Subject: small delivery cart for electronics lines

We supply equipment to builders of electronics assembly lines, who fit it into the lines they sell. Between workplaces, people still carry trays and soldering pallets by hand. We need a small automated guided cart with an open tray on top, 300 a year. It is a middle-priced product: it must compete with a person and a trolley.

The tray takes pallets up to 370 x 460 mm and 60 kg in all. The load's centre may lie 150 mm above the tray floor and 100 mm off the middle. Seated workers load it, so the tray floor should be 450 to 650 mm high. The aisles allow 480 mm of width and 620 mm of length. Two people lift the cart between floors, so it should weigh under 40 kg empty.

It follows 30 mm magnetic floor tape in both directions at 42 m/min, through bends of 0.8 m radius, and stops within 20 mm at RFID cards. Floors are indoor and dry, with ramps of 2 degrees and, on the level, joints with steps up to 2 mm. It must start again fully laden on a ramp or against such a joint. Flux gets on the tray, which is wiped with alcohol.

A charge should last 15 hours on our usual round: laden out, empty back, a fifth of the time at stations. Recharging may take six hours.

The cart must stop for things in its way. Anyone at either end must be able to stop it, within 400 mm on the level when laden. Without power it must stay put on a ramp, yet one person must be able to push it aside. Worn drive wheels should be changed without taking the body apart.

**Design reasoning**

**What the brief asks in numbers**

Laden, the cart weighs 35 + 60 = 95 kg, or 932 N. With the bare cart's centre estimated at 210 mm and the load's at 702 mm, the laden centre is about 520 mm high. A load 100 mm off the middle moves it 60 × 100 / 95 = 63 mm. The bend asks 0.7² / 0.8 = 0.61 m/s² sideways. The ramp pulls back with 932 × sin 2° = 33 N.

**1. Two driven wheels at mid length, four castors at the corners**

The cart runs both ways, so both ends are alike and the drive wheels stand in the middle. They steer by their difference in speed, which saves a steering axis.

Three-point support would need no suspension. With two wheels at one end and one castor at the other, though, the tipping line passes only about 70 mm from the middle. The load uses 63 mm of that, and the cart would tip at under 1 degree.

With castors at 138 mm and drive wheels at 150 mm from the centre line, the line lies at 0.55 × 115 + 0.45 × 150 = 131 mm, even with the castors swung inward. The cart then tips at atan((131 − 63) / 520) = 7 degrees.

**2. Rockers share the weight**

- Six rigid wheels lose: a 2 mm step can lift the drive wheels.
- Springs lose too. A laden start against a joint takes an estimated 145 N, which at a friction of 0.4 asks 363 N on the drives. Springs that strong would exceed the empty cart's 343 N and lift it off its castors.

So each side stands on two rockers, which pivot 105 mm ahead of and behind the axle. The front one carries a castor and the drive, the rear one a castor. An acetal link hangs the rear one's tail from the front one's arm.

The drive wheels then bear about 45% of the weight, laden or empty: 387 to 459 N as the load shifts 100 mm lengthwise. The wheel can drop 5 mm below its castors. The foot of a 2 degree ramp asks 195 × tan 2° / 2 = 3.4 mm.

A rocker is a 4 mm channel, a 5 mm flat arm and a turned boss in S235, welded. It turns on a 10 mm pin in plastic bushes. The same pieces serve left and right.

**3. Motor, gearhead and brake**

| Per wheel | Needed | Available |
|---|---|---|
| Torque on the ramp | 2.5 N m | 2.5 N m rated, 5 N m peak |
| Speed | 107 rpm straight, 127 rpm for the outer wheel in the bend | 125 rpm |
| Holding on the ramp | 1.0 N m | 2.3 N m |
| Radial load | 459 N, with the whole laden cart on one side | 500 N |

The first line is 33 N of slope, 19 N of rolling and 29 N to accelerate at 0.3 m/s², about 80 N on a 62.5 mm radius, shared by two wheels. Peak pull is 160 N, which asks a friction of 160 / 387 = 0.41 with the load centred sideways, and somewhat more in reverse, where the pull eases the drive wheels.

A 60 W brushless motor with a 22.8:1 cycloid gearhead gives this. Its output bearing carries the wheel through a turned aluminium hub, so no separate axle is needed. The 500 N must hold at the wheel's middle, 30 mm in front of the motor's face.

One motor turn moves the cart π × 125 / 22.8 = 17 mm. Three Hall sensors divide that into at least six steps, under 3 mm each, so no other encoder is fitted.

The spring-closed brakes give 2 × 2.3 / 0.0625 = 74 N. At a friction of 0.4 that can already skid the empty cart. Stronger ones would stop the laden cart shorter, but could lift its trailing castors. With the load 100 mm forward, these already come to almost no load.

**4. A welded box of thin sheet**

A moulded cover over a frame would need a large mould for 300 carts a year. Laser, press brake and welding need none. A 1.5 mm DC01 shell, 420 x 510 mm, stands on a 3 mm floor plate. Four ribs, 20 mm high, lead the walls' load to the pivots.

The holes that place each castor's rocker are cut in one with its opening, so no weld disturbs that clearance. A 4 mm aluminium deck closes the top.

**5. Rack and tray**

The rack is 300 mm high, of 20 x 20 x 1.5 mm tube, which puts the tray floor at 552 mm. The tray is 2 mm stainless 304, since flux and alcohol reach it. It measures 416 x 516 mm inside.

**6. Fifteen hours of energy**

Electronics draw 14.5 W. While running, the brakes take 1.7 W and the motors 26 W laden or 10 W empty. The round averages 14.5 + 0.8 × (1.7 + 18) = 30 W.

A 25.2 V, 20 Ah lithium pack holds 504 Wh and weighs 3.1 kg. Lead-acid at about 35 Wh/kg would weigh 14 kg and bring the cart to 46 kg. The pack slides in through a hatch in the left wall. Its plug sits off the pack's middle, so an upside-down pack can't mate.

**7. Sensing and stopping**

Each end has a magnetic guide sensor, 18 mm above the floor, and four ultrasonic heads, two of them aimed 30 degrees outward from the corners. The card reader hangs between the wheels, with its coil below the steel.

Both emergency stops lie in one supply loop. With the power on, it alone feeds the drive relay, the brakes and the motor drivers' logic, so a pressed button stops the cart without any controller. A rear button lifts the brakes for pushing, but only with the power off.

In the end walls these buttons would sit only 216 mm above the floor. So the rack carries them just under the tray, 476 mm up, on a 3 mm aluminium plate at each end.

**Leads**

- An end board gathers each end's sensors and lamps, and in front the start button, into one trunk to the main board.
- Motor and brake leads pass the shelf in split glands, with slack for the rockers.
- Clips hold the leads that pass wheels or rockers.
- At each end of the rack, one four-core lead serves both buttons. It ends in a plug on the deck, so the rack comes off; pulling either plug opens the stop loop.

**Making, at 300 a year**

- Body, deck, tray, shelf and brackets: laser and press brake. 
- Rack: sawn and drilled tube, welded.
- Pins, hubs, bosses, sleeves and pillars: lathe.
- Link: laser-cut acetal, drilled.
- Bought: gear motors, wheels, castors, battery, screen, sensors, buttons and connectors.

**Assembly and service**

1. Press in the nuts; weld and coat the body.
2. Fit the corner heads, while the corners are open.
3. Build each rocker on the bench with its clevis; fit motor, hub and wheel to the front ones. Lower them in, screw them down from below and hang the links.
4. Fit castors from below, then reader, sounder, guide sensors, lamps, the other heads, wall buttons, end boards, screen and the shelf's pillars.
5. Lower the shelf with its boards and lay the harness.
6. Add battery, hatch, deck, rack, button plates and tray.

To change a drive wheel, raise the cart and undo four M6 screws through the floor opening. The wheel slides outward off its hub and drops out.

**Check against the brief**

- Pallets 370 x 460 mm: met, 416 x 516 mm inside. A pallet of that size rests on the tray's screw heads, 2.2 mm high.
- Tray floor 450 to 650 mm: met, 552 mm.
- Width and length: met, 422 x 540 mm over the hatch screws, the start button and the aerial. The feet and scanners to come must stay within 480 x 620 mm.
- Mass under 40 kg: met by the model, 35 kg. With an estimated 1.2 kg more for the pack, 1.6 for the scanners and 1 for the feet it comes to 38.8 kg, to be weighed. Only the right wall has a handhold, so both people should lift by the rack's upper side rails, just under the tray. The deck's eight M5 screws then carry 38.8 × 9.81 / 8 = 48 N each.
- 60 kg off centre: met for tipping, at 7 degrees sideways, and 5 lengthwise, where the cart begins to nod, against 2; the bend's 0.61 m/s² compares with (131 − 63) / 520 × 9.81 = 1.28. Not shown for a stop by the brakes with the load 100 mm forward: it acts like a tilt of atan(74 / 932) = 4.5 degrees, too near the 5, so the corner feet described below must catch the nod. Strength is to be tested; the rockers are estimated at 140 MPa with 400 N on one castor.
- 42 m/min: met on the straight, where the gearhead's rated speed gives 49. Narrowly missed in the 0.8 m bend, where the outer wheel's rated speed allows 41. A faster gearhead would cost pull at joints; may the cart take this bend at 41?
- Tape following both ways, 0.8 m bends, stops within 20 mm: to be tested.
- Restart on a ramp: met, 80 N of 160 N. With the load 100 mm to one side, slope and rolling ask 26 N of the lighter drive wheel, a friction of 26 / 110 = 0.24.
- Restart against a 2 mm joint: to be tested with the load centred; estimated at 145 N of 160 N. Missed with the load 100 mm forward, which asks an estimated 210 N. With the load 100 mm to one side, the lighter drive wheel bears only about 110 N and may slip. In both cases the controller must back off and take the joint at a run, to be tested. At 0.3 m/s the cart carries ½ × 95 × 0.3² = 4.3 J, and lifting an estimated 450 N on the front castors by 2 mm takes 0.9 J.
- 15 hours: met by calculation without the scanners, 504 / 30.3 = 16.6 hours with a new pack, but no more than 15 once it has lost a tenth of its capacity. Always laden and running, it lasts about 12. Missed with the two scanners, which draw an estimated 4 W each: 504 / 38.3 = 13 hours. The pack must grow to 28 Ah, or 706 Wh, which gives 0.9 × 706 / 38.3 = 16.6 hours once a tenth is lost; its room on the shelf and through a wider hatch is to be checked.
- Recharge in six hours: to be tested; 20 Ah at 5 A takes four hours plus the final taper. The larger pack would take 5.6 plus the taper, so it must be charged at 6 A, which makes 4.7 plus the taper.
- Stopping for obstacles: missed for now, since the ultrasonic heads aren't safety-rated; to be tested once the scanners are fitted.
- Stopping by hand: met at either end, by a button just under the tray, 476 mm above the floor. Within 400 mm, laden and level: to be tested. Braking takes ½ × 95 × 0.7² / 74 = 0.31 m, which leaves about 0.12 s for the brakes to close, or 0.10 s with the 3.8 kg to be added. Down a ramp it takes about 0.57 m.
- Holding on a ramp: met, 2.3 N m against 1.0.
- Pushing aside: to be tested. The brake button must be held meanwhile, 476 mm above the floor. With no battery, pushing takes an estimated 110 N.
- Wheel change: met, from below.
- Flux and alcohol: met by the bare stainless tray and its eight stainless screws; zinc plating could suffer there.
- Price: not costed. Pieces, labour and the scanners must be priced at 300 a year, and the sum compared with a person and a trolley, before release.

**Trade-offs that need a remedy**

- The stop loop has one channel and the ultrasonic heads aren't safety-rated. The line builder's risk assessment must allow for both. The cart runs among people, so each end needs a safety-rated laser scanner and the loop a second channel; their room and price are to be worked out.
- The tray overhangs the castors. On its end rim, 24 kg makes the empty cart nod, and 60 kg overturns it. A full load must be set into the tray.
- With the load 100 mm off centre, a sideways push of about 105 N on the rim lifts the wheels. Against this and the tipping above, the body needs corner feet just off the floor, as far apart as the 480 mm aisle allows. Their height over ramps and joints is to be worked out, and the catch tested.

The model that follows doesn't have these changes yet. Scanners, larger pack, second stop channel and feet must be in before we release it; the run at joints needs only the controller.

design.py (build123d, millimetres) builds the pieces and their assembly, and ends with product, the parts list, where each made piece names the folder of its shop programs. Its other words: bodies: what moves as one, the first standing still; joins: how the copies of a body hold; joints: a tree, each at 0 in the pose drawn; stops: copies that meet at the end of a range; loops: pins that close a linkage; rolls: how it runs on the floor; cables: drawn only; order: each copy with the way it comes from, and how far; show: about six seconds of the product at work; along: threaded on before the wire is fixed; carries: the load of its use; yearly: how many are made in a year; spec: the ratings, loads, sizes and flows of such a product; drives: what moves each axis; tools: tool points with their payload. Part 1 of 3:

FILE: design.py
"""Compact magnetic-tape delivery AGV with rack and tray. The screen faces -y; the origin lies on the floor between the drive wheels."""

import math

from build123d import *


# Body
WIDTH, LENGTH, CORNER = 420, 510, 20
CLEARANCE = 28
SKIN_T = 1.5
PLATE_T = 3
BRACKET_T = 2
DECK_T, DECK_TOP = 4, 250
FLOOR_TOP = CLEARANCE + PLATE_T
SHELL_TOP = DECK_TOP - DECK_T
EDGE, RIM_R = 0.3, 0.5  # cut edges that a hand meets are broken, and the tray's rim is rounded
OPENING = 5.8  # so is every opening of the floor above this size; holes for screws and clinch parts keep their edges
SEAM = 0.3  # root gap of the shell's butt weld in the rear wall
FRAME_W, FRAME_PLAY = 22, 0.2  # top frame under the deck
DECK_SCREWS = [(sx * x, sy * y) for x, y in ((100, 244), (199, 140)) for sx in (-1, 1) for sy in (-1, 1)]
DECK_HOLE, DECK_SINK = 5.8, 11.2  # for ISO 10642 M5
CLEAR = {3: 3.4, 4: 4.5, 5: 5.5, 6: 6.6}  # clearance holes
PITCH = {3: 0.5, 4: 0.7, 5: 0.8, 6: 1}
CLINCH = {4: (5.4, 7.9, 2), 5: (6.4, 8.7, 2), 6: (8.7, 11, 4)}  # self-clinching nuts: hole, body, height
STANDOFF_D, STANDOFF_L = 4.2, 10  # self-clinching standoff M3

# End walls; the rear one repeats the front's lamps, heads and guide sensor
PANEL_PLAY = 0.4
BUTTON_X, BUTTON_Z, BUTTON_D, BUTTON_RISE = 152, 216, 16, 20
START_HEAD, STOP_HEAD, BUTTON_TRAVEL = 30, 35, 3
HEAD_X, HEAD_Z, HEAD_D, HEAD_DEEP = 55, 226, 18, 20  # ultrasonic heads, M18 x 1
SWITCH_X, POWER_D, POWER_TRAVEL, JACK_D = 16.5, 19, 2.5, 12
LAMP_X, LAMP_Z, LAMP_SLOT = 138, 110, (59, 13)
LAMP_BOARD, LAMP_STUDS, LAMP_HOLE, WINDOW_HOLE = (84, 22), 72, 3.7, 5.3
LAMP_HOLES = [(-LAMP_STUDS / 2, 0), (LAMP_STUDS / 2, 0)]
WINDOW_T, LAMP_SPACER = 3, 5
RECESS_W, RECESS_Z, RECESS_H, RECESS_TILT, RECESS_LAP = 160, 93, 115, 15, 2
BEZEL, PICTURE, SCREEN_UP = (149, 96, 4), (106, 63), 57.5
SCREEN_CASE, SCREEN_SCREWS, STRAP_W, STRAP_PULL = (135, 83, 26), 80, 24, 0.8
NOTCH_W, NOTCH_TOP = 114, 37
GUIDE, GUIDE_Z, GUIDE_POINTS, GUIDE_PITCH = (132, 20, 20), 18, 8, 14
GUIDE_EYES, GUIDE_EYE_D, GUIDE_EYE_DOWN = 120, 3, 13  # the sensor's spare fixing holes
GUIDE_SCREWS = [(x, z) for x in (-44, 44) for z in (66, 82)]
BRACKET_W, BRACKET_H, GUIDE_FIX, GUIDE_FIX_Y, LEAD_SLOT = 108, 51, 60, 13, 8
POCKET_X, POCKET_Z, POCKET_H, POCKET_W, POCKET_AIM, POCKET_DEEP = 176.5, 55, 30, 37, 30, 10
AERIAL_D, AERIAL_DISC = 16, (46, 10)  # flat, in the rear wall where the front one has its start button

# Side walls
HANDHOLD_L, HANDHOLD_H, HANDHOLD_Z, HANDHOLD_DEEP = 248, 36, 193, 22
HANDHOLD_LAP = 0.5  # the shell reaches this far past the handhold's walls, for the weld
HATCH_L, HATCH_H, HATCH_Z, HATCH_EAR, HATCH_OVER, HATCH_SCREWS, HATCH_GAP = 172, 76, 201, 46, 242, 220, 0.6
LUG = (44, 62)
STIFFENER = (168, 60)  # spot welded to the hatch
PAD, PAD_R = (140, 36, 10), 5  # foam on the hatch, squeezed 3 by the battery

# Rack and tray
RACK_W, RACK_L, RACK_H = 364, 434, 300
TUBE, TUBE_WALL, TUBE_R = 20, 1.5, 2
POST_X, POST_Y = (RACK_W - TUBE) / 2, (RACK_L - TUBE) / 2
CROSS_RAIL, SIDE_RAIL = RACK_W - 2 * TUBE, RACK_L - 2 * TUBE
CROSS_HOLES, SIDE_HOLES, KEY_HOLE = 200, 280, 12
RACK_SCREWS = [(sx * x, sy * y) for x, y in ((CROSS_HOLES / 2, POST_Y), (POST_X, SIDE_HOLES / 2)) for sx in (-1, 1) for sy in (-1, 1)]
RACK_TOP = DECK_TOP + RACK_H
VENT_D = 6  # from each post into the upper cross rail
CLIP, CLIP_T, CLIP_X = (30, 16, 5), 1, (57, 141)  # lead clips under both button rails
CLIP_Z, RACK_SOCKET_AT, RACK_SOCKET_D, RACK_PLUG_TOP = (380, 480), (152, -168), 8, 36  # the lead goes on down behind the post to a plug on the deck
TRAY_W, TRAY_L, TRAY_H, TRAY_T, TRAY_RELIEF = 420, 520, 56, 2, 2.1
SLEEVE_D, SLEEVE_HOLE, SLEEVE_L = 8, 8.2, TUBE - TUBE_WALL  # keep the screws from crushing the upper rails
TAG_W, TAG_H, TAG_R, TAG_T, TAG_SCREWS = 120, 100, 24, 3, 54  # button plates
RELEASE_Z, RELEASE_D, RELEASE_BEZEL, RELEASE_CAP = 476, 24, 50, 42
TAG_PITCH, TAG_ROW = 58, RELEASE_Z - RACK_TOP + TUBE / 2  # beside each stop: in front the release button, behind the one that lifts the brakes while it is held and the power is off

# Castors and cross members
CASTOR_X, CASTOR_Y = 138, 195  # as far out as the end walls and the corner heads allow
CASTOR_D, CASTOR_W, CASTOR_H, CASTOR_TRAIL = 50, 20, 70, 23
CASTOR_PLATE, CASTOR_HOLES, CASTOR_T, CASTOR_HUB, CASTOR_AXLE, CASTOR_RACE, CASTOR_RACE_H = 60, 48, 2, 25, 6, 40, 8
CASTOR_WELL = 110  # 6 clear of the wheel's sweep, and cut in one with the holes that place the castor's rocker
MEMBER_L, MEMBER_H, MEMBER_Y = 410, 20, (72.5, 131.5)  # ribs across the floor, on either side of the pivots
MEMBER_TAB, MEMBER_TABS, MEMBER_PLAY = (12, 2.5), 70, 0.2

# Drives. Sizes along the axle count outward from the gear motor's face.
MOTOR_X = 120
WHEEL_D, WHEEL_FROM, WHEEL_TO = 125, 10, 50
WHEEL_RIM, WHEEL_DISH, WHEEL_WEB, WHEEL_BORE, WHEEL_PCD = 110, 100, 6, 40, 54
WHEEL_MID = (WHEEL_FROM + WHEEL_TO) / 2
WEB_FROM, WEB_TO = WHEEL_MID - WHEEL_WEB / 2, WHEEL_MID + WHEEL_WEB / 2
AXLE_Z = WHEEL_D / 2
DRIVE_WELL = (56, 202, 134)  # opening in the floor: from x, to x, length. From below, a hex key reaches the wheel's screws, and the wheel slides off its hub and drops out.
MOTOR_D, MOTOR_L, BRAKE_D, BRAKE_L = 70, 55, 37, 30
MOTOR_PCD, MOTOR_HOLES = 62, (0, 60, 90, 120, 180, 210, 240, 300, 330)
OUTPUT_D, OUTPUT_H, OUTPUT_BORE, OUTPUT_PCD, MOTOR_TAP = 44.8, 7, 12, 28, 7
LEAD_R = 31  # where the motor's lead leaves its back
HUB_NECK, HUB_FLANGE, HUB_FLANGE_T, HUB_POCKET, HUB_FLOOR_T, HUB_PILOT_L = 44, 68, 12, 35, 5, 5  # the gearhead's output bearing carries the wheel
HUB_FROM, HUB_FLOOR, HUB_BACK, HUB_TO = OUTPUT_H - HUB_PILOT_L, OUTPUT_H + HUB_FLOOR_T, WEB_FROM - HUB_FLANGE_T, WEB_TO - 0.5
PILOT_PLAY, SPIGOT_PLAY, SLIP = 0.04, 0.06, 0.1
CHAMFER = 0.5

# Rockers. On each side the front one carries a castor and the drive, the rear one a castor, and a link ties their inner ends.
# So each drive wheel bears some 45% of what stands on its side, laden or empty and however the floor runs, with no spring to let the body sway.
PIVOT, PIVOT_Z = 105, 49
PIVOT_DROP = AXLE_Z - PIVOT_Z
TRAVEL = (-1.5, 2.7)  # degrees: the drive wheel stands from 5 below its castors to 10 above them
ARM_T, ARM_RING, ARM_BORE, ARM_EYE, ARM_R, ARM_KNEE = 5, 78, 50, 28, 3, 35
ARM_LOW = FLOOR_TOP + MEMBER_H + 3 - AXLE_Z  # the arms' lower edges pass over the cross members
ARM_SLOT, ARM_NOSE = 10, 20  # beyond the pivot: the end of the slot that an arm stands in, and the end of its nose under the castor arm's back
ARM_THROAT, ARM_SPUR, SPUR_GAP, TAIL_ARCH = 14.3, (58, 15), 4.6, 45  # the tail arm meets the swing arm's throat in a dip and its spur on a bump
CASTOR_ARM_W, CASTOR_ARM_L, CASTOR_ARM_T, CASTOR_ARM_R, CASTOR_SEAT = 84, 90, 4, 10, 66
CASTOR_ARM_TOP = CASTOR_H + CASTOR_ARM_T
LINK_PINS, LINK_EYE, LINK_W, LINK_T, LINK_HOLE = (52, 80), 22, 20, 10, 10.2  # the tail arm hangs from the swing arm, above the axle
CLEVIS_L, CLEVIS_PLAY, CLEVIS_SCREWS, CLEVIS_MID = 40, 0.5, (66, 20), CASTOR_X - MOTOR_X
BOSS_NECK, BOSS_D, BOSS_END = 18, 20, 4
BOSS_FROM, BOSS_TO = CLEVIS_MID - CASTOR_ARM_W / 2 - BOSS_END, CLEVIS_MID + CASTOR_ARM_W / 2 + BOSS_END
PIN_D, BUSH_D, BUSH_L, BUSH_FLANGE, BUSH_T = 10, 12, 10, 18, 1
PIN_TIGHT = 0.04  # a pin's seat under the head is pressed into its clevis or arm
PIN_PLAY, PIN_HEAD, PIN_HEAD_H, PIN_GROOVE, PIN_SLOT, PIN_END = 0.04, 16, 2, 9.6, 1.1, 3  # groove for DIN 471 10 x 1
CLEVIS_W = BOSS_TO - BOSS_FROM + 2 * (BUSH_T + CLEVIS_PLAY + PLATE_T)
PIN_GRIP, LINK_GRIP = CLEVIS_W + 0.6, ARM_T + LINK_T + 2 * CLEVIS_PLAY

# Battery and electrics
SHELF_TOP, SHELF_FROM, SHELF_TO, SHELF_L, SHELF_LIP = 165, -206, 164, 310, 22
PILLAR_X, PILLAR_Y, PILLAR_D, PILLAR_TAP = 80, 144, 12, 13
PILLAR_L = SHELF_TOP - BRACKET_T - FLOOR_TOP
GUARD_L, GUARD_LAP, GUARD_LIP, GUARD_GAP, GUARD_FIX = 250, 15, 16, 1, (-7, 200)  # covers the right wheel, from the shelf to the handhold
LIP_CLIP_X, LIP_CLIP_Z, WALL_CLIP, DECK_CLIP_Y, REAR_CLIP_X, TRUNK_CLIP = 115, 152, (-190, 115), (-95, -40), (-79, -24), (16, 16, 8)  # they keep the leads off wheels and rockers
BATTERY, BACK_STOP, BUFFER = (165, 150, 68), -30.5, (64, 28, 3)
BATTERY_LEAD_IN, GRIP, GRIP_Z, GRIP_LIP = 3, (30, 80, 24), 12, (8, 18)  # recessed handle: depth, width and height; the fingers hook up behind its lip
BOX_L, BOX_PLAY, BOX_FOOT, BOX_BACK, BOX_SCREWS = 144, 1, 22, (70, 52), 110
FLARE_L, FLARE_ANGLE, FLARE_FLAT, FLARE_EDGE = 20, 30, 4, 8  # the box's mouth is as wide as the hatch
BOX_W, BOX_H = BATTERY[1] + 2 * (BOX_PLAY + BRACKET_T), BATTERY[2] + BOX_PLAY + BRACKET_T
BOX_HOLES = [(-BOX_L / 2 + sx * BOX_SCREWS / 2, sy * (BOX_W / 2 + BOX_FOOT - 8)) for sx in (-1, 1) for sy in (-1, 1)]
PLUG_Z = 44  # off the pack's middle, so that a pack that lies upside down can't mate
PLUG_NOSE, PLUG_PLAY, PLUG_LEAD_IN, PLUG_SCREWS = (18, 9, 14), 0.2, 2, 40
PLUG_GROMMET, PLUG_WASHER = (10, 13, 2), (3.2, 12, 1)  # waist, lip and its thickness: the plug floats 1.5 each way, more than the pack's play in its box
PLUG_WINDOW = (PLUG_NOSE[0] + 4, PLUG_NOSE[1] + 4)
GLAND_AT, GLAND_D, DRIVER_WAY = (-12, 118), 32, 8
GLAND_LEADS = {"motor": (-5, 0, 6), "brake": (6, 0, 3), "reader": (0, -7, 4), "sounder": (0, 7, 4)}  # x, y and diameter in the insert
READER, READER_SCREWS, READER_ROOM = (48, 64, 18), 114, 16  # it hangs through a wide window between the wheels
READER_DROP = FLOOR_TOP - GUIDE_Z  # its coil lies below the steel, level with the guide sensors
SOUNDER_Y, SOUNDER, SOUNDER_SCREWS = sum(MEMBER_Y) / 2, (50, 22), 66
EAR_T = 3
VOLTS, FULL_VOLTS, PEAK_AMPS = 25.2, 29.4, 7  # seven lithium cells in series, nominal and fully charged
BOARD_T, BOARD_R, BOARD_HOLE, BOARD_EDGE, SOCKET_H = 1.6, 3, 3.2, 5, 7
MAIN_BOARD, MAIN_X, MAIN_PROP = (160, 130), 76, -10
DRIVER_BOARD, DRIVER_AT = (100, 60), (64, 108)
END_BOARD, END_Y = (140, 60), 166
MAIN_SOCKETS = {"battery": (-70, 0), "charger": (-70, -42), "power": (-70, 40), "right brake": (-61, -57), "left brake": (-61, 57), "right supply": (-48, -55), "left supply": (-48, 55),
                "right drive": (-23, -57), "left drive": (-23, 57), "front": (6, -57), "rear": (6, 57), "screen": (28, -57), "reader": (48, -57), "sounder": (28, 57), "free": (48, 57),
                "release": (72, -38), "aerial": (72, 40), "app": (74, -1)}
DRIVER_SOCKETS = {"motor": (-41, 0), "supply": (-26, -22), "signal": (43, 0)}
END_SOCKETS = {"left corner": (-55, -24), "left lamp": (-40, -24), "left head": (-24, -24), "right head": (24, -24), "right lamp": (40, -24), "right corner": (55, -24),
               "start": (-64, 0), "guide": (0, 23), "trunk": (35, 23)}

UP, DOWN = (Align.CENTER, Align.CENTER, Align.MIN), (Align.CENTER, Align.CENTER, Align.MAX)
TILT = math.radians(RECESS_TILT)
RECESS_TOP_Y = (RECESS_H + RECESS_LAP) * math.tan(TILT)
SCREEN_PLANE = Plane((0, 0, -RECESS_LAP), (1, 0, 0), (0, -math.cos(TILT), math.sin(TILT))).shift_origin((0, SCREEN_UP * math.sin(TILT), SCREEN_UP * math.cos(TILT) - RECESS_LAP))
POCKET_TURN = Rot(0, 0, POCKET_AIM)
POCKET_PLACE = Pos(POCKET_X - WIDTH / 2 + CORNER, SKIN_T - CORNER) * POCKET_TURN * Pos(POCKET_W / 2, POCKET_DEEP)  # its back wall, from the middle of the corner's radius


def corners(length, width):
    return [(sx * length / 2, sy * width / 2) for sx in (-1, 1) for sy in (-1, 1)]


def board_holes(size, at=(0, 0)):
    return [(at[0] + x, at[1] + y) for x, y in corners(size[0] - 2 * BOARD_EDGE, size[1] - 2 * BOARD_EDGE)]


def on_circle(diameter, angles):
    return [(diameter / 2 * math.cos(math.radians(a)), diameter / 2 * math.sin(math.radians(a))) for a in angles]


HANDS = (1, -1)  # right, left
ROCKERS = [(hand, end) for hand in HANDS for end in (-1, 1)]  # front, rear
CASTORS = [(hand * CASTOR_X, end * CASTOR_Y) for hand, end in ROCKERS]
CLEVISES = [(hand * CASTOR_X, end * PIVOT) for hand, end in ROCKERS]
CLEVIS_HOLES = [(cx + x, cy + y) for cx, cy in CLEVISES for x, y in corners(*CLEVIS_SCREWS)]
MEMBERS = [(0, end * y) for end in (-1, 1) for y in MEMBER_Y]
PILLARS = corners(2 * PILLAR_X, 2 * PILLAR_Y)
END_STANDOFFS = [p for end in (-1, 1) for p in board_holes(END_BOARD, (0, end * END_Y))]
FLOOR_FIXINGS = [(0, -READER_SCREWS / 2), (0, READER_SCREWS / 2), (-SOUNDER_SCREWS / 2, SOUNDER_Y), (SOUNDER_SCREWS / 2, SOUNDER_Y)]
DRIVERS = [(DRIVER_AT[0], -DRIVER_AT[1]), DRIVER_AT]
GLANDS = [(GLAND_AT[0], -GLAND_AT[1]), GLAND_AT]
DRIVER_WAYS = corners(END_BOARD[0] - 2 * BOARD_EDGE, 2 * (END_Y + BOARD_EDGE) - END_BOARD[1])  # through the shelf, to the end boards' inner screws
MAIN_HOLES = board_holes(MAIN_BOARD) + [(MAIN_PROP, side * (MAIN_BOARD[1] / 2 - BOARD_EDGE)) for side in (-1, 1)]
SHELF_STANDOFFS = [(MAIN_X + x, y) for x, y in MAIN_HOLES] + [p for at in DRIVERS for p in board_holes(DRIVER_BOARD, at)]
BOX_FIXINGS = [(BACK_STOP + x, y) for x, y in BOX_HOLES]
GUARD_FIXINGS = [(SHELF_TO + GUARD_FIX[0], side * GUARD_FIX[1] / 2) for side in (-1, 1)]
SHELF_NUTS = BOX_FIXINGS + GUARD_FIXINGS
MOTOR_SCREWS, OUTPUT_SCREWS = on_circle(MOTOR_PCD, MOTOR_HOLES), on_circle(OUTPUT_PCD, range(0, 360, 60))
WHEEL_SCREWS = on_circle(WHEEL_PCD, range(45, 360, 90))


def bent(plane, outside, t):
    """Section of a sheet bent at a radius of t: its outside runs through the points, and the metal lies to their left."""
    points = [Vector(p) for p in outside]
    lefts = [Vector(0, 0, 1).cross((b - a).normalized()) for a, b in zip(points, points[1:])]
    pairs = list(zip([lefts[0], *lefts], [*lefts, lefts[-1]]))
    inside = [p + (a + b) * (t / (1 + a.dot(b))) for p, (a, b) in zip(points, pairs)]
    with BuildSketch(plane) as section:
        Polygon(*points, *inside[::-1], align=None)
        for p, q, (a, b) in list(zip(points, inside, pairs))[1:-1]:
            wide, tight = (p, q) if a.cross(b).Z > 0 else (q, p)
            fillet(section.vertices().sort_by_distance(tight)[0], t)
            fillet(section.vertices().sort_by_distance(wide)[0], 2 * t)
    return section.sketch


def channel(plane, width, legs, t):
    """A U that stands on its back at v = 0; outside sizes."""
    return bent(plane, [(-width / 2, legs), (-width / 2, 0), (width / 2, 0), (width / 2, legs)], t)


def half_section(*points):
    """Half section of a round piece through (diameter, z) or (diameter, z, chamfer)."""
    with BuildSketch(Plane.XZ) as section:
        Polygon(*[(p[0] / 2, p[1]) for p in points], align=None)
        for d, z, size in (p for p in points if len(p) == 3):
            chamfer(section.vertices().sort_by_distance((d / 2, z))[0], size)
    return section.sketch


def tapped(thread, depth, mouth, way):
    """Half section of a blind tapped hole that runs from z = mouth along way, with its core hole and drill point."""
    core, deep = thread - PITCH[thread], depth + 3 * PITCH[thread]
    return half_section(*[(d, mouth + way * z) for d, z in ((0, 0), (thread, 0), (thread, depth), (core, depth), (core, deep), (0, deep + 0.3 * core))])


def hatch_outline(plane, less=0):
    with BuildSketch(plane) as outline:
        RectangleRounded(HATCH_L - 2 * less, HATCH_H - 2 * less, 2 - less)
        SlotOverall(HATCH_OVER - 2 * less, HATCH_EAR - 2 * less)
    return outline.sketch


# The welded body

def make_floor_plate():
    well_from, well_to, well_l = DRIVE_WELL
    with BuildPart() as floor:
        with BuildSketch():
            RectangleRounded(WIDTH, LENGTH, CORNER)
            with GridLocations(0, LENGTH, 1, 2):  # the guide sensors look down here
                RectangleRounded(GUIDE[0] + 2, 2 * (GUIDE[1] + SKIN_T + 1), 1, mode=Mode.SUBTRACT)
            with Locations(*CASTORS):
                Circle(CASTOR_WELL / 2, mode=Mode.SUBTRACT)
            with GridLocations(well_from + well_to, 0, 2, 1):
                RectangleRounded(well_to - well_from, well_l, 4, mode=Mode.SUBTRACT)
            RectangleRounded(READER[0] + 2 * READER_ROOM, READER[1] + 2 * READER_ROOM, 8, mode=Mode.SUBTRACT)
            with Locations((0, SOUNDER_Y)):
                Circle(3, mode=Mode.SUBTRACT)
                with PolarLocations(12, 6):
                    Circle(3, mode=Mode.SUBTRACT)
            with Locations(*MEMBERS), GridLocations(MEMBER_TABS, 0, 2, 1):
                Rectangle(MEMBER_TAB[0] + MEMBER_PLAY, PLATE_T + MEMBER_PLAY, mode=Mode.SUBTRACT)
            for holes, d in ((CLEVIS_HOLES + PILLARS, CLEAR[5]), (END_STANDOFFS, STANDOFF_D), (FLOOR_FIXINGS, CLINCH[4][0])):
                with Locations(*holes):
                    Circle(d / 2, mode=Mode.SUBTRACT)
        extrude(amount=PLATE_T)
        underside = floor.faces().sort_by(Axis.Z)[0]
        chamfer([edge for wire in underside.wires() if wire.length > math.pi * OPENING for edge in wire.edges()], EDGE)
    return floor.part


def make_shell(dressed=True):
    """Its openings' outer edges are dressed by hand, with the weld seams."""
    front = Plane((0, -LENGTH / 2, -FLOOR_TOP), (1, 0, 0), (0, -1, 0))
    rear = Plane((0, LENGTH / 2, -FLOOR_TOP), (-1, 0, 0), (0, 1, 0))
    with BuildPart() as shell:
        with BuildSketch():
            outside = RectangleRounded(WIDTH, LENGTH, CORNER).wire()
            RectangleRounded(WIDTH - 2 * SKIN_T, LENGTH - 2 * SKIN_T, CORNER - SKIN_T, mode=Mode.SUBTRACT)
            with Locations((0, LENGTH / 2)):
                Rectangle(SEAM, 4 * SKIN_T, mode=Mode.SUBTRACT)
        extrude(amount=SHELL_TOP - FLOOR_TOP)
        with BuildSketch(front, rear):
            Rectangle(NOTCH_W, 2 * NOTCH_TOP)
            with Locations(*GUIDE_SCREWS):
                Circle(CLEAR[4] / 2)
            with Locations((-LAMP_X, LAMP_Z), (LAMP_X, LAMP_Z)):
                SlotOverall(*LAMP_SLOT)
            with Locations((-HEAD_X, HEAD_Z), (HEAD_X, HEAD_Z)):
                Circle((HEAD_D + PANEL_PLAY) / 2)
        extrude(amount=-SKIN_T, mode=Mode.SUBTRACT)
        with BuildSketch(front):
            with Locations((0, RECESS_Z + RECESS_H / 2)):
                Rectangle(RECESS_W, RECESS_H)
            for at, d in (((-BUTTON_X, BUTTON_Z), BUTTON_D), ((-SWITCH_X, HEAD_Z), JACK_D), ((SWITCH_X, HEAD_Z), POWER_D)):
                with Locations(at):
                    Circle((d + PANEL_PLAY) / 2)
        with BuildSketch(rear):
            with Locations((-BUTTON_X, BUTTON_Z)):
                Circle((AERIAL_D + PANEL_PLAY) / 2)
        extrude(amount=-SKIN_T, mode=Mode.SUBTRACT)
        with Locations((0, 0, POCKET_Z - FLOOR_TOP)), GridLocations(WIDTH, LENGTH, 2, 2):
            Box(WIDTH - 2 * POCKET_X, 2 * CORNER, POCKET_H, mode=Mode.SUBTRACT)
        with Locations((WIDTH / 2, 0, HANDHOLD_Z - FLOOR_TOP)):
            Box(4 * SKIN_T, HANDHOLD_L - 2 * HANDHOLD_LAP, HANDHOLD_H - 2 * HANDHOLD_LAP, mode=Mode.SUBTRACT)
        extrude(hatch_outline(Plane((-WIDTH / 2, 0, HATCH_Z - FLOOR_TOP), (0, 1, 0), (1, 0, 0))), SKIN_T, mode=Mode.SUBTRACT)
        if dressed:  # not the round holes, which fittings cover, nor the welded seam
            skin = [face for face in shell.faces() if outside.distance_to(face.position_at(0.5, 0.5).project_to_plane(Plane.XY)) < 0.01]
            edges = ShapeList(edge for face in skin for edge in face.edges() if not edge.is_closed).filter_by_position(Axis.Z, EDGE, SHELL_TOP - FLOOR_TOP - EDGE)
            chamfer([edge for edge in edges if round(abs(edge.center().X), 2) not in (SEAM / 2, WIDTH / 2 - CORNER) and round(abs(edge.center().Y), 2) != LENGTH / 2 - CORNER], EDGE)
            with Locations(*[(x, y, POCKET_Z - FLOOR_TOP) for across in (WIDTH, WIDTH - 2 * SKIN_T) for x, y in corners(across, LENGTH - 2 * CORNER)]):  # where the pockets end in the side walls
                Box(EDGE * math.sqrt(2), EDGE * math.sqrt(2), POCKET_H, rotation=(0, 0, 45), mode=Mode.SUBTRACT)
    return shell.part


def make_top_frame():
    edge = SKIN_T + FRAME_PLAY
    with BuildPart() as frame:
        with BuildSketch():
            RectangleRounded(WIDTH - 2 * edge, LENGTH - 2 * edge, CORNER - edge)
            RectangleRounded(WIDTH - 2 * FRAME_W, LENGTH - 2 * FRAME_W, 8, mode=Mode.SUBTRACT)
            with Locations(*DECK_SCREWS):
                Circle(CLINCH[5][0] / 2, mode=Mode.SUBTRACT)
        extrude(amount=PLATE_T)
    return frame.part


def make_cross_member():
    """Stands on y = 0, with two tabs in the floor plate, and leads the side walls' load to the pivots."""
    with BuildPart() as member:
        with BuildSketch() as outline:
            Rectangle(MEMBER_L, MEMBER_H, align=(Align.CENTER, Align.MIN))
            fillet(outline.vertices().group_by(Axis.Y)[-1], 5)
            with GridLocations(MEMBER_TABS, 0, 2, 1):
                Rectangle(*MEMBER_TAB, align=(Align.CENTER, Align.MAX))
        extrude(amount=PLATE_T)
    return member.part


def make_screen_recess():
    """The origin is the lower edge of the shell's opening, on the inside."""
    with BuildPart() as recess:
        extrude(bent(Plane.YZ, [(0, RECESS_H), (RECESS_TOP_Y, RECESS_H), (0, -RECESS_LAP)], SKIN_T), RECESS_W / 2, both=True)
        with BuildSketch(SCREEN_PLANE):
            RectangleRounded(SCREEN_CASE[0] + 1, SCREEN_CASE[1] + 1, 2)
        extrude(amount=-SKIN_T, mode=Mode.SUBTRACT)
    return recess.part


def make_recess_cheek():
    with BuildPart() as cheek:
        with BuildSketch():
            Polygon((0, -2 * RECESS_LAP), (4, -2 * RECESS_LAP), (RECESS_TOP_Y + 5, RECESS_H + 4), (0, RECESS_H + 4), align=None)
        extrude(amount=SKIN_T)
    return cheek.part


def make_pocket_wall():
    """The legs stop where they meet the front wall and the side wall."""
    half, aim = POCKET_W / 2, math.tan(math.radians(POCKET_AIM))
    with BuildPart() as wall:
        extrude(bent(Plane.XY, [(-half, SKIN_T * aim - POCKET_DEEP), (-half, 0), (half, 0), (half, SKIN_T / aim + 0.1 - POCKET_DEEP)], SKIN_T), POCKET_H / 2, both=True)
        with BuildSketch(Plane.XZ):
            Circle((HEAD_D + PANEL_PLAY) / 2)
        extrude(amount=-SKIN_T, mode=Mode.SUBTRACT)
    return wall.part


def make_pocket_cap():
    """The origin is the middle of the shell's corner radius."""
    with BuildPart() as cap:
        with BuildSketch():
            with Locations((CORNER - WIDTH / 2, LENGTH / 2 - CORNER)):
                RectangleRounded(WIDTH - 2 * SKIN_T, LENGTH - 2 * SKIN_T, CORNER - SKIN_T)
            with Locations(POCKET_PLACE * Pos(0, SKIN_T)):
                Rectangle(POCKET_W + 2 * SKIN_T, 2 * CORNER, align=(Align.CENTER, Align.MAX), mode=Mode.INTERSECT)
        extrude(amount=SKIN_T)
    return cap.part


def make_handhold():
    with BuildPart() as handhold:
        extrude(channel(Plane.YZ, HANDHOLD_H + 2 * SKIN_T, HANDHOLD_DEEP, SKIN_T), HANDHOLD_L / 2, both=True)
    return handhold.part


def make_handhold_end():
    with BuildPart() as end:
        with BuildSketch():
            Rectangle(HANDHOLD_H + 2 * SKIN_T, HANDHOLD_DEEP, align=(Align.CENTER, Align.MIN))
        extrude(amount=SKIN_T)
    return end.part


def make_hatch_lug():
    with BuildPart() as lug:
        with BuildSketch():
            RectangleRounded(*LUG, 4)
            Circle(CLINCH[4][0] / 2, mode=Mode.SUBTRACT)
        extrude(amount=BRACKET_T)
    return lug.part


# Covers

def make_hatch():
    with BuildPart() as hatch:
        extrude(hatch_outline(Plane.XY, HATCH_GAP), SKIN_T)
        chamfer(hatch.edges().group_by(Axis.Z)[-1], EDGE)
        with GridLocations(HATCH_SCREWS, 0, 2, 1):
            Hole(CLEAR[4] / 2)
    return hatch.part


def make_hatch_stiffener():
    with BuildPart() as stiffener:
        with BuildSketch():
            RectangleRounded(*STIFFENER, 5)
        extrude(amount=PLATE_T)
    return stiffener.part


def make_hatch_pad():
    with BuildPart() as pad:
        with BuildSketch():
            RectangleRounded(*PAD[:2], PAD_R)
        extrude(amount=PAD[2])
    return pad.part


def make_deck():
    with BuildPart() as deck:
        with BuildSketch():
            RectangleRounded(WIDTH, LENGTH, CORNER)
            with Locations(*RACK_SCREWS):
                Circle(CLINCH[6][0] / 2, mode=Mode.SUBTRACT)
            with Locations(RACK_SOCKET_AT, (-RACK_SOCKET_AT[0], -RACK_SOCKET_AT[1])):
                Circle((RACK_SOCKET_D + PANEL_PLAY) / 2, mode=Mode.SUBTRACT)
        extrude(amount=DECK_T)
        chamfer(deck.faces().sort_by(Axis.Z)[-1].outer_wire().edges(), EDGE)
        with Locations(*[(x, y, DECK_T) for x, y in DECK_SCREWS]):
            CounterSinkHole(DECK_HOLE / 2, DECK_SINK / 2, counter_sink_angle=90)
    return deck.part


def make_lamp_window():
    with BuildPart() as window:
        with BuildSketch():
            RectangleRounded(*LAMP_BOARD, 3)
            with GridLocations(LAMP_STUDS, 0, 2, 1):
                Circle(WINDOW_HOLE / 2, mode=Mode.SUBTRACT)  # clears the weld stud's flange
        extrude(amount=WINDOW_T)
    return window.part


def make_screen_strap():
    """Its legs stand on the recess, and its screws spring it toward the screen's back, which gives 44 N on the bezel. Drawn unsprung"""
    with BuildPart() as strap:
        extrude(channel(Plane.XZ, SCREEN_CASE[0] + 10, SCREEN_CASE[2] + STRAP_PULL, SKIN_T), STRAP_W / 2, both=True)
        with GridLocations(SCREEN_SCREWS, 0, 2, 1):
            Cylinder(CLEAR[4] / 2, SKIN_T, align=UP, mode=Mode.SUBTRACT)
    return strap.part


def make_guide_bracket():
    """The origin lies on the end wall's inside, level with the sensor's top."""
    with BuildPart() as bracket:
        extrude(bent(Plane.YZ, [(0, BRACKET_H), (0, 0), (GUIDE[1], 0)], BRACKET_T), BRACKET_W / 2, both=True)
        with BuildSketch(Plane.XZ):
            with Locations(*[(x, z - GUIDE_Z - GUIDE[2]) for x, z in GUIDE_SCREWS]):
                Circle(CLINCH[4][0] / 2)
        extrude(amount=-BRACKET_T, mode=Mode.SUBTRACT)
        with BuildSketch():
            with Locations((0, GUIDE_FIX_Y)):
                Circle(LEAD_SLOT / 2)
                Rectangle(LEAD_SLOT, GUIDE[1], align=(Align.CENTER, Align.MIN))  # open, so that the sensor's lead goes in from the side with its plug on
                with GridLocations(GUIDE_FIX, 0, 2, 1):
                    Circle(CLEAR[4] / 2)
        extrude(amount=BRACKET_T, mode=Mode.SUBTRACT)
    return bracket.part


# Rack and tray

def tube_section(plane):
    with BuildSketch(plane) as section:
        RectangleRounded(TUBE, TUBE, TUBE_R)
        RectangleRounded(TUBE - 2 * TUBE_WALL, TUBE - 2 * TUBE_WALL, TUBE_R - TUBE_WALL, mode=Mode.SUBTRACT)
    return section.sketch


def make_post():
    with BuildPart() as post:
        extrude(tube_section(Plane.XY), RACK_H)
        with BuildSketch(Plane.YZ):
            with Locations((0, RACK_H - TUBE / 2)):
                Circle(VENT_D / 2)
        extrude(amount=-TUBE, mode=Mode.SUBTRACT)
    return post.part


def rail(length, holes, above, below):
    with BuildPart() as tube:
        extrude(tube_section(Plane.YZ), length / 2, both=True)
        with GridLocations(holes, 0, 2, 1):
            Cylinder(above / 2, TUBE, align=UP, mode=Mode.SUBTRACT)
            Cylinder(below / 2, TUBE, align=DOWN, mode=Mode.SUBTRACT)
    return tube.part


def make_lower_cross_rail():
    return rail(CROSS_RAIL, CROSS_HOLES, KEY_HOLE, CLEAR[6])


def make_lower_side_rail():
    return rail(SIDE_RAIL, SIDE_HOLES, KEY_HOLE, CLEAR[6])


def make_upper_side_rail():
    return rail(SIDE_RAIL, SIDE_HOLES, SLEEVE_HOLE, CLEAR[4])


def make_button_rail():
    with BuildPart() as tube:
        add(rail(CROSS_RAIL, CROSS_HOLES, SLEEVE_HOLE, CLEAR[4]))
        with Locations(Plane.XZ), GridLocations(TAG_SCREWS, 0, 2, 1):
            Cylinder(SLEEVE_HOLE / 2, TUBE, align=UP, mode=Mode.SUBTRACT)
            Cylinder(CLEAR[4] / 2, TUBE, align=DOWN, mode=Mode.SUBTRACT)
    return tube.part


def make_crush_sleeve():
    with BuildPart() as sleeve:
        revolve(half_section((CLEAR[4], -SLEEVE_L), (SLEEVE_D, -SLEEVE_L, 0.3), (SLEEVE_D, 0), (CLEAR[4], 0)), Axis.Z)
    return sleeve.part


def tag_plate(left_d):
    """The origin lies between its two screws."""
    with BuildPart() as plate:
        with BuildSketch() as outline:
            with Locations((0, TUBE / 2 - 1)):
                Rectangle(TAG_W, TAG_H, align=(Align.CENTER, Align.MAX))
            fillet(outline.vertices().group_by(Axis.Y)[0], TAG_R)
            fillet(outline.vertices().group_by(Axis.Y)[-1], 2)
            with GridLocations(TAG_SCREWS, 0, 2, 1):
                Circle(CLEAR[4] / 2, mode=Mode.SUBTRACT)
            for x, d in ((-TAG_PITCH / 2, left_d), (TAG_PITCH / 2, BUTTON_D)):
                with Locations((x, TAG_ROW)):
                    Circle((d + PANEL_PLAY) / 2, mode=Mode.SUBTRACT)
        extrude(amount=TAG_T)
    return plate.part


def make_button_plate():
    return tag_plate(RELEASE_D)


def make_brake_plate():
    return tag_plate(POWER_D)


def make_tray(dressed=True):
    """Its rim is rounded as the welded tray is polished."""
    x, y, reach = TRAY_W / 2 - CORNER, TRAY_L / 2 - CORNER, 3 * TRAY_T
    with BuildPart() as tray:
        with BuildSketch():
            with GridLocations(2 * x, 2 * y, 2, 2):
                Circle(CORNER - TRAY_T)
            with Locations((0, y + TRAY_RELIEF / 2), (0, -y - TRAY_RELIEF / 2)), GridLocations(TRAY_W, 0, 2, 1):  # reliefs at the ends of the bends
                SlotOverall(2 * reach + TRAY_RELIEF, TRAY_RELIEF, mode=Mode.SUBTRACT)
            with Locations((x + TRAY_RELIEF / 2, 0), (-x - TRAY_RELIEF / 2, 0)), GridLocations(0, TRAY_L, 1, 2):
                SlotOverall(2 * reach + TRAY_RELIEF, TRAY_RELIEF, rotation=90, mode=Mode.SUBTRACT)
            Rectangle(TRAY_W, 2 * y, mode=Mode.SUBTRACT)
            Rectangle(2 * x, TRAY_L, mode=Mode.SUBTRACT)
        extrude(amount=TRAY_T)
        extrude(channel(Plane.XZ, TRAY_W, TRAY_H, TRAY_T), y, both=True)
        extrude(channel(Plane.YZ, TRAY_L, TRAY_H, TRAY_T), x, both=True)
        with Locations(*RACK_SCREWS):
            Cylinder(CLEAR[4] / 2, TRAY_T, align=UP, mode=Mode.SUBTRACT)
        if dressed:
            fillet([edge for edge in tray.edges().group_by(Axis.Z)[-1] if edge.length > 2 * TRAY_T], RIM_R)
    return tray.part


def make_tray_corner():
    """Welded in between the tray's walls and ground flush."""
    with BuildPart() as corner:
        with BuildSketch():
            Circle(CORNER)
            Circle(CORNER - TRAY_T, mode=Mode.SUBTRACT)
            Rectangle(CORNER, CORNER, align=Align.MIN, mode=Mode.INTERSECT)
        extrude(amount=TRAY_H)
        fillet(corner.edges().group_by(Axis.Z)[-1].filter_by(GeomType.CIRCLE), RIM_R)
    return corner.part


# Rockers and drives: the axle is z, outward; y is up

def arm_blank(*inner_end):
    """Outline of a flat arm from its pivot to the corners of its inner end. It stands in a slot of the castor arm, with its nose under that arm's back."""
    under = CASTOR_H - AXLE_Z
    with BuildSketch() as outline:
        Polygon(*inner_end, (-PIVOT - ARM_SLOT, under + 2 * CASTOR_ARM_T), (-PIVOT - ARM_SLOT, under), (-PIVOT - ARM_NOSE, under), (-PIVOT - ARM_NOSE, ARM_LOW), align=None)
        with Locations((-PIVOT, -PIVOT_DROP)):
            Circle(ARM_EYE / 2)
        fillet([outline.vertices().sort_by_distance((side * ARM_EYE / 2 - PIVOT, ARM_LOW))[0] for side in (-1, 1)], ARM_R)
        with Locations((-PIVOT, -PIVOT_DROP)):
            Circle(BOSS_NECK / 2 + SLIP, mode=Mode.SUBTRACT)
    return outline.sketch


def make_swing_arm():
    """Carries the gear motor, and reaches over the tail arm's tip for the link. The left one is the same piece turned over."""
    chin, top, spur_top = LINK_PINS[1] - LINK_EYE / 2, LINK_PINS[1] + LINK_EYE / 2, ARM_LOW - SPUR_GAP
    with BuildPart() as arm:
        with BuildSketch() as outline:
            add(arm_blank((-ARM_THROAT, ARM_LOW), (-ARM_THROAT, chin), (0, chin), (0, top), (-ARM_KNEE, top)))
            Circle(ARM_RING / 2)
            with Locations((0, spur_top)):
                Rectangle(*ARM_SPUR, align=(Align.MIN, Align.MAX))
            for near, radius in (((-ARM_KNEE, top), 20), ((-ARM_THROAT, chin), 8), ((-ARM_THROAT, ARM_RING / 2), ARM_R), ((-ARM_RING / 2, ARM_LOW), 8),
                                 ((ARM_RING / 2, spur_top), ARM_R), ((ARM_SPUR[0], spur_top), ARM_R), ((ARM_SPUR[0], spur_top - ARM_SPUR[1]), ARM_R)):
                fillet(outline.vertices().sort_by_distance(near)[0], radius)
            Circle(ARM_BORE / 2, mode=Mode.SUBTRACT)
            with Locations((0, LINK_PINS[1])):
                Circle(LINK_EYE / 2)
                Circle(PIN_D / 2, mode=Mode.SUBTRACT)
        extrude(amount=ARM_T)
        with Locations(*MOTOR_SCREWS):
            Hole(CLEAR[3] / 2)
    return arm.part


def make_tail_arm():
    """Arches over the swing arm's ring to the link."""
    top = LINK_PINS[0] + LINK_EYE / 2
    with BuildPart() as arm:
        with BuildSketch() as outline:
            add(arm_blank((0, ARM_LOW), (0, top), (-ARM_KNEE, top)))
            Circle(TAIL_ARCH, mode=Mode.SUBTRACT)
            with Locations((0, LINK_PINS[0])):
                Circle(LINK_EYE / 2)
            for near, radius in (((-ARM_KNEE, top), 20), ((-LINK_EYE / 2, TAIL_ARCH), 8), ((-TAIL_ARCH, ARM_LOW), ARM_R)):
                fillet(outline.vertices().sort_by_distance(near)[0], radius)
            with Locations((0, LINK_PINS[0])):
                Circle(PIN_D / 2, mode=Mode.SUBTRACT)
        extrude(amount=ARM_T)
    return arm.part


def make_castor_arm():
    """A channel, open below, from the pivot to the castor, which lies toward -y. Its top is z = 0. With a slot on each side, it suits all four corners."""
    pivot, legs, eye = CASTOR_ARM_TOP - PIVOT_Z, CASTOR_ARM_TOP - AXLE_Z - ARM_LOW, ARM_EYE / 2
    with BuildPart() as arm:
        extrude(channel(Plane((0, 0, 0), (-1, 0, 0), (0, -1, 0)), CASTOR_ARM_W, pivot + ARM_EYE, CASTOR_ARM_T), CASTOR_ARM_L, both=True)
        with BuildSketch(Plane.YZ) as side:
            Polygon((eye, 0), (-CASTOR_ARM_L, 0), (-CASTOR_ARM_L, -legs), (0, -legs), (0, -pivot), (eye, -pivot), align=None)
            with Locations((0, -pivot)):
                Circle(eye)
                Circle(BOSS_NECK / 2 + SLIP, mode=Mode.SUBTRACT)
            for y, radius in ((-CASTOR_ARM_L, ARM_R), (-eye, CASTOR_ARM_R)):
                fillet(side.vertices().sort_by_distance((y, -legs))[0], radius)
        extrude(amount=CASTOR_ARM_W, both=True, mode=Mode.INTERSECT)
        with BuildSketch():
            with Locations((0, PIVOT - CASTOR_Y)):
                RectangleRounded(CASTOR_SEAT, CASTOR_SEAT, 8)
        extrude(amount=-CASTOR_ARM_T)
        with BuildSketch():
            with Locations((0, PIVOT - CASTOR_Y)), GridLocations(CASTOR_HOLES, CASTOR_HOLES, 2, 2):
                Circle(CLINCH[6][0] / 2)
            with Locations((0, -ARM_SLOT)), GridLocations(2 * CLEVIS_MID - ARM_T, 0, 2, 1):
                Rectangle(ARM_T + 2 * SLIP, ARM_SLOT + ARM_EYE, align=(Align.CENTER, Align.MIN))
        extrude(amount=-CASTOR_ARM_T, mode=Mode.SUBTRACT)
    return arm.part


def make_pivot_boss():
    """Passes through both legs of the castor arm and through the flat arm between them."""
    shoulder = BOSS_TO - BOSS_END
    with BuildPart() as boss:
        revolve(half_section((BUSH_D, BOSS_FROM, CHAMFER), (BOSS_NECK, BOSS_FROM, CHAMFER), (BOSS_NECK, shoulder), (BOSS_D, shoulder), (BOSS_D, BOSS_TO, CHAMFER), (BUSH_D, BOSS_TO, CHAMFER)), Axis.Z)
    return boss.part


def make_link():
    span = LINK_PINS[1] - LINK_PINS[0]
    with BuildPart() as link:
        with BuildSketch():
            SlotCenterToCenter(span, LINK_W, rotation=90)
        extrude(amount=LINK_T)
        with GridLocations(0, span, 1, 2):
            Hole(LINK_HOLE / 2)
    return link.part


def make_clevis():
    """Stands on z = 0; the pin lies along x."""
    pin_z = PIVOT_Z - FLOOR_TOP
    with BuildPart() as clevis:
        extrude(channel(Plane.XZ, CLEVIS_W, pin_z + CLEVIS_L / 2, PLATE_T), CLEVIS_L / 2, both=True)
        fillet(clevis.edges().filter_by(Axis.X).group_by(Axis.Z)[-1], 12)
        with GridLocations(*CLEVIS_SCREWS, 2, 2):
            Hole(CLINCH[5][0] / 2)
        with Locations(Location((0, 0, pin_z), (0, 90, 0))):
            Hole(PIN_D / 2)
    return clevis.part


def headed_pin(seat_l, grip):
    d, seat, groove_end = PIN_D - PIN_PLAY, PIN_D + PIN_TIGHT, grip + PIN_SLOT
    with BuildPart() as pin:
        revolve(half_section((0, -PIN_HEAD_H), (PIN_HEAD, -PIN_HEAD_H, CHAMFER), (PIN_HEAD, 0), (seat, 0), (seat, seat_l), (d, seat_l + CLEVIS_PLAY), (d, grip),
                             (PIN_GROOVE, grip), (PIN_GROOVE, groove_end), (d, groove_end), (d, groove_end + PIN_END, 1), (0, groove_end + PIN_END)), Axis.Z)
    return pin.part


def make_pivot_pin():
    return headed_pin(PLATE_T, PIN_GRIP)


def make_link_pin():
    return headed_pin(ARM_T, LINK_GRIP)


def make_wheel_hub():
    """Its pilot centres it in the gearhead's output, and its spigot centres the wheel."""
    pilot, spigot = OUTPUT_BORE - PILOT_PLAY, WHEEL_BORE - SPIGOT_PLAY
    with BuildPart() as hub:
        revolve(half_section((0, HUB_FROM), (pilot, HUB_FROM, CHAMFER), (pilot, OUTPUT_H), (HUB_NECK, OUTPUT_H, CHAMFER), (HUB_NECK, HUB_BACK), (HUB_FLANGE, HUB_BACK, CHAMFER), (HUB_FLANGE, WEB_FROM, CHAMFER),
                             (spigot, WEB_FROM), (spigot, HUB_TO, CHAMFER), (HUB_POCKET, HUB_TO, CHAMFER), (HUB_POCKET, HUB_FLOOR), (0, HUB_FLOOR)), Axis.Z)
        for holes, d in ((OUTPUT_SCREWS, CLEAR[3]), (WHEEL_SCREWS, 6)):
            with Locations(*holes):
                Hole(d / 2)
    return hub.part


# Shelf, battery box and boards

def make_pillar():
    with BuildPart() as pillar:
        Cylinder(PILLAR_D / 2, PILLAR_L, align=UP)
        chamfer(pillar.edges().filter_by(GeomType.CIRCLE), CHAMFER)
        revolve(tapped(5, PILLAR_TAP, 0, 1), Axis.Z, mode=Mode.SUBTRACT)
        revolve(tapped(5, PILLAR_TAP, PILLAR_L, -1), Axis.Z, mode=Mode.SUBTRACT)
    return pillar.part


def make_shelf():
    with BuildPart() as shelf:
        extrude(channel(Plane((SHELF_FROM, 0, 0), (0, -1, 0), (1, 0, 0)), SHELF_L, SHELF_LIP, BRACKET_T), SHELF_TO - SHELF_FROM, dir=(1, 0, 0))
        for holes, d in ((PILLARS, CLEAR[5]), (SHELF_NUTS, CLINCH[4][0]), (SHELF_STANDOFFS, STANDOFF_D), (GLANDS, GLAND_D + PANEL_PLAY), (DRIVER_WAYS, DRIVER_WAY)):
            with Locations(*holes):
                Hole(d / 2)
    return shelf.part


def make_wheel_guard():
    """Lies on the shelf, whose right edge is x = 0, and turns up behind the handhold."""
    reach = WIDTH / 2 - SKIN_T - HANDHOLD_DEEP - GUARD_GAP - SHELF_TO
    with BuildPart() as guard:
        extrude(bent(Plane.XZ, [(-GUARD_LAP, 0), (reach, 0), (reach, GUARD_LIP)], BRACKET_T), GUARD_L / 2, both=True)
        with BuildSketch():
            with Locations((-GUARD_LAP, 0)):
                RectangleRounded(GUARD_LAP, MAIN_BOARD[1] + 2 * BOARD_EDGE, 3)  # clears the main board's standoffs
            with Locations((GUARD_FIX[0], 0)), GridLocations(0, GUARD_FIX[1], 1, 2):
                Circle(CLEAR[4] / 2)
        extrude(amount=BRACKET_T, mode=Mode.SUBTRACT)
    return guard.part

def make_battery_box():
    """A hat over the battery, with a flared mouth, and a back stop at x = 0 that carries the plug."""
    half, foot, t = BOX_W / 2, BOX_W / 2 + BOX_FOOT, BRACKET_T
    knee, (out, wide) = -BOX_L - FLARE_FLAT, on_circle(2 * FLARE_L, [FLARE_ANGLE])[0]
    with BuildPart() as box:
        extrude(bent(Plane.XY.offset(FLARE_EDGE), [(-BOX_L, half), (knee, half), (knee - out, half + wide)], t), BOX_H - 2 * FLARE_EDGE, dir=(0, 0, 1))
        mirror(about=Plane.XZ)
        extrude(bent(Plane.YZ.offset(-t), [(-foot, 0), (t - half, 0), (t - half, BOX_H - t), (half - t, BOX_H - t), (half - t, 0), (foot, 0)], t), BOX_L - t, dir=(-1, 0, 0))
        extrude(bent(Plane.XZ, [(t, BOX_H - BOX_BACK[1]), (t, BOX_H), (-4 * t, BOX_H)], t), BOX_BACK[0] / 2, both=True)
        with Locations(*BOX_HOLES):
            Hole(CLEAR[4] / 2)
        with BuildSketch(Plane((0, 0, PLUG_Z), (0, 1, 0), (1, 0, 0))):
            RectangleRounded(*PLUG_WINDOW, 1)
            with GridLocations(PLUG_SCREWS, 0, 2, 1):
                Circle(STANDOFF_D / 2)
        extrude(amount=t, mode=Mode.SUBTRACT)
    return box.part


def make_battery_buffer():
    with BuildPart() as buffer:
        with BuildSketch():
            RectangleRounded(*BUFFER[:2], 3)
            RectangleRounded(*PLUG_WINDOW, 1, mode=Mode.SUBTRACT)
        extrude(amount=BUFFER[2])
    return buffer.part


def bare_board(size, holes, d=BOARD_HOLE):
    with BuildPart() as board:
        with BuildSketch():
            RectangleRounded(*size, BOARD_R)
            with Locations(*holes):
                Circle(d / 2, mode=Mode.SUBTRACT)
        extrude(amount=BOARD_T)
    return board.part


def make_main_board():
    return bare_board(MAIN_BOARD, MAIN_HOLES)


def make_driver_board():
    return bare_board(DRIVER_BOARD, board_holes(DRIVER_BOARD))


def make_end_board():
    return bare_board(END_BOARD, board_holes(END_BOARD))


def make_lamp_board():
    return bare_board(LAMP_BOARD, LAMP_HOLES, LAMP_HOLE)


# Bought units

def make_motor_case():
    """Cycloid gearhead, brushless motor and spring-applied brake."""
    back = -MOTOR_L - BRAKE_L
    with BuildPart() as case:
        revolve(half_section((OUTPUT_D - 2, 0), (MOTOR_D, 0, CHAMFER), (MOTOR_D, -19.7), (MOTOR_D - 0.6, -20), (MOTOR_D, -20.3), (MOTOR_D, -MOTOR_L, CHAMFER), (55, -MOTOR_L), (55, -MOTOR_L - 5), (BRAKE_D, -MOTOR_L - 5),
                             (BRAKE_D, back + 9), (22, back + 9), (22, back + 3), (BRAKE_D, back + 3), (BRAKE_D, back), (0, back), (0, -12), (OUTPUT_D - 2, -12)), Axis.Z)
        with Locations((0, 0, back + 3)), PolarLocations(15, 3, 30):
            Cylinder(2.5, 6, align=UP)  # the brake's pillars
        with Locations(*MOTOR_SCREWS):
            Hole(1.5, MOTOR_TAP)
        with PolarLocations(MOTOR_PCD / 2, 3, 30):
            Hole(2.9, 0.5)  # sunk heads of the gearhead's own screws
    return case.part


def make_motor_output():
    neck = OUTPUT_D - 2.1
    with BuildPart() as output:
        revolve(half_section((OUTPUT_BORE, -11.9), (neck, -11.9), (neck, 2), (OUTPUT_D, 2), (OUTPUT_D, OUTPUT_H, 0.3), (OUTPUT_BORE, OUTPUT_H, 0.3)), Axis.Z)
        with Locations(*[(x, y, OUTPUT_H) for x, y in OUTPUT_SCREWS]):
            Hole(1.5, MOTOR_TAP)
    return output.part


def make_wheel_centre():
    with BuildPart() as centre:
        revolve(half_section((WHEEL_BORE, WEB_FROM, CHAMFER), (WHEEL_DISH, WEB_FROM, 2), (WHEEL_DISH, WHEEL_FROM, 1), (WHEEL_RIM, WHEEL_FROM), (WHEEL_RIM, WHEEL_TO), (WHEEL_DISH, WHEEL_TO, 1),
                             (WHEEL_DISH, WEB_TO, 2), (WHEEL_BORE, WEB_TO, CHAMFER)), Axis.Z)
        with Locations(*WHEEL_SCREWS):
            Hole(CLEAR[6] / 2)
    return centre.part


def make_wheel_tread():
    with BuildPart() as tread:
        revolve(half_section((WHEEL_RIM, WHEEL_FROM), (WHEEL_D - 1, WHEEL_FROM), (WHEEL_D, WHEEL_MID), (WHEEL_D - 1, WHEEL_TO), (WHEEL_RIM, WHEEL_TO)), Axis.Z)
        fillet(tread.edges().filter_by(GeomType.CIRCLE).group_by(SortBy.RADIUS)[1], 1.5)
    return tread.part


def make_castor_plate():
    floor = 2 * CASTOR_T + CASTOR_RACE_H
    with BuildPart() as plate:
        with BuildSketch():
            RectangleRounded(CASTOR_PLATE, CASTOR_PLATE, 5)
            with GridLocations(CASTOR_HOLES, CASTOR_HOLES, 2, 2):
                Circle(3.1, mode=Mode.SUBTRACT)
        extrude(amount=-CASTOR_T)
        race = -CASTOR_T - 0.45 * CASTOR_RACE_H
        revolve(half_section((0, -CASTOR_T), (0.72 * CASTOR_RACE, -CASTOR_T), (0.92 * CASTOR_RACE, race), (8, race), (8, -floor - 0.2), (11.6, -floor - 0.2), (7.2, -floor - 2), (0, -floor - 2)), Axis.Z)  # upper race and king pin
    return plate.part


def make_castor_fork():
    top, axle = -CASTOR_T - CASTOR_RACE_H, CASTOR_D / 2 - CASTOR_H
    with BuildPart() as fork:
        extrude(channel(Plane((0, 0, top), (0, -1, 0), (1, 0, 0)), CASTOR_HUB + 2 * CASTOR_T, CASTOR_H, CASTOR_T), CASTOR_D, both=True)
        with BuildSketch(Plane.XZ):
            Polygon((CASTOR_RACE / 2, top), (-CASTOR_RACE / 2, top), (-CASTOR_TRAIL - 7.7, axle + 1.2), (-CASTOR_TRAIL + 4.8, axle - 6.1), (CASTOR_RACE / 2, top - CASTOR_RACE_H), align=None)
            with Locations((-CASTOR_TRAIL, axle)):
                Circle(1.3 * CASTOR_AXLE)
        extrude(amount=CASTOR_D, both=True, mode=Mode.INTERSECT)
        with Locations((0, 0, top)):
            Cone(CASTOR_RACE / 2, 0.46 * CASTOR_RACE, CASTOR_RACE_H / 2, align=UP)  # lower race
            Cylinder(4.1, 3 * CASTOR_RACE_H, mode=Mode.SUBTRACT)
        with Locations(Location((-CASTOR_TRAIL, 0, axle), (90, 0, 0))):
            Cylinder(CASTOR_AXLE / 2, CASTOR_HUB + 2 * CASTOR_T)
        with BuildSketch(*[Plane((-CASTOR_TRAIL, side * (CASTOR_HUB / 2 + CASTOR_T), axle), (1, 0, 0), (0, side, 0)) for side in (-1, 1)]):
            RegularPolygon(0.8 * CASTOR_AXLE, 6, major_radius=False)
        extrude(amount=0.65 * CASTOR_AXLE)
    return fork.part


def make_castor_wheel():
    with BuildPart() as wheel:
        Cylinder(CASTOR_D / 2, CASTOR_W)
        fillet(wheel.edges().filter_by(GeomType.CIRCLE), 3)
        with Locations((0, 0, CASTOR_W / 2), (0, 0, -CASTOR_W / 2)):
            Cylinder(CASTOR_D / 3, 0.6 * CASTOR_W, mode=Mode.SUBTRACT)
        Cylinder(7.5, CASTOR_HUB - 0.4)
        Hole(CASTOR_AXLE / 2 + 0.1)
    return wheel.part


def make_battery():
    """The origin lies under its inner end."""
    outer_end = Plane((-BATTERY[0], 0, GRIP_Z), (1, 0, 0), (0, -1, 0))
    (deep, wide, high), (lip, hook) = GRIP, GRIP_LIP
    with BuildPart() as battery:
        Box(*BATTERY, align=(Align.MAX, Align.CENTER, Align.MIN))
        fillet(battery.edges().filter_by(Axis.X), 5)
        with Locations((0, 0, PLUG_Z)):
            Box(2 * (PLUG_NOSE[2] + 1), PLUG_NOSE[0] + 2 * PLUG_PLAY, PLUG_NOSE[1] + 2 * PLUG_PLAY, mode=Mode.SUBTRACT)
        chamfer(battery.faces().sort_by(Axis.X)[-1].inner_wires().edges(), PLUG_LEAD_IN)
        chamfer(battery.faces().sort_by(Axis.X)[-1].outer_wire().edges(), BATTERY_LEAD_IN)
        with BuildSketch(outer_end):
            Polygon((0, 0), (deep, 0), (deep, high + hook), (lip, high + hook), (lip, high), (0, high), align=None)
        extrude(amount=wide / 2, both=True, mode=Mode.SUBTRACT)
    return battery.part


def make_battery_plug():
    """Its flange floats in two grommets on the standoffs, which end at z = 0; the nose reaches through the back stop."""
    waist, _, lip_t = PLUG_GROMMET
    with BuildPart() as plug:
        with BuildSketch(Plane.XY.offset(-lip_t)):
            SlotOverall(PLUG_SCREWS + 18, 18)
            with GridLocations(PLUG_SCREWS, 0, 2, 1):
                Circle(waist / 2, mode=Mode.SUBTRACT)
        extrude(amount=BRACKET_T + 2 * lip_t - STANDOFF_L)
        with BuildSketch():
            RectangleRounded(*PLUG_NOSE[:2], 2.5)
        extrude(amount=-STANDOFF_L - BUFFER[2] - PLUG_NOSE[2])
        chamfer(plug.edges().group_by(Axis.Z)[0], PLUG_LEAD_IN)
        Box(14, 8, 4, align=UP)
    return plug.part


def make_plug_grommet():
    waist, lip, lip_t = PLUG_GROMMET
    foot = BRACKET_T - STANDOFF_L
    with BuildPart() as grommet:
        revolve(half_section((STANDOFF_D, foot), (lip, foot, 0.5), (lip, foot + lip_t), (waist, foot + lip_t), (waist, -lip_t), (lip, -lip_t), (lip, 0, 0.5), (STANDOFF_D, 0)), Axis.Z)
    return grommet.part
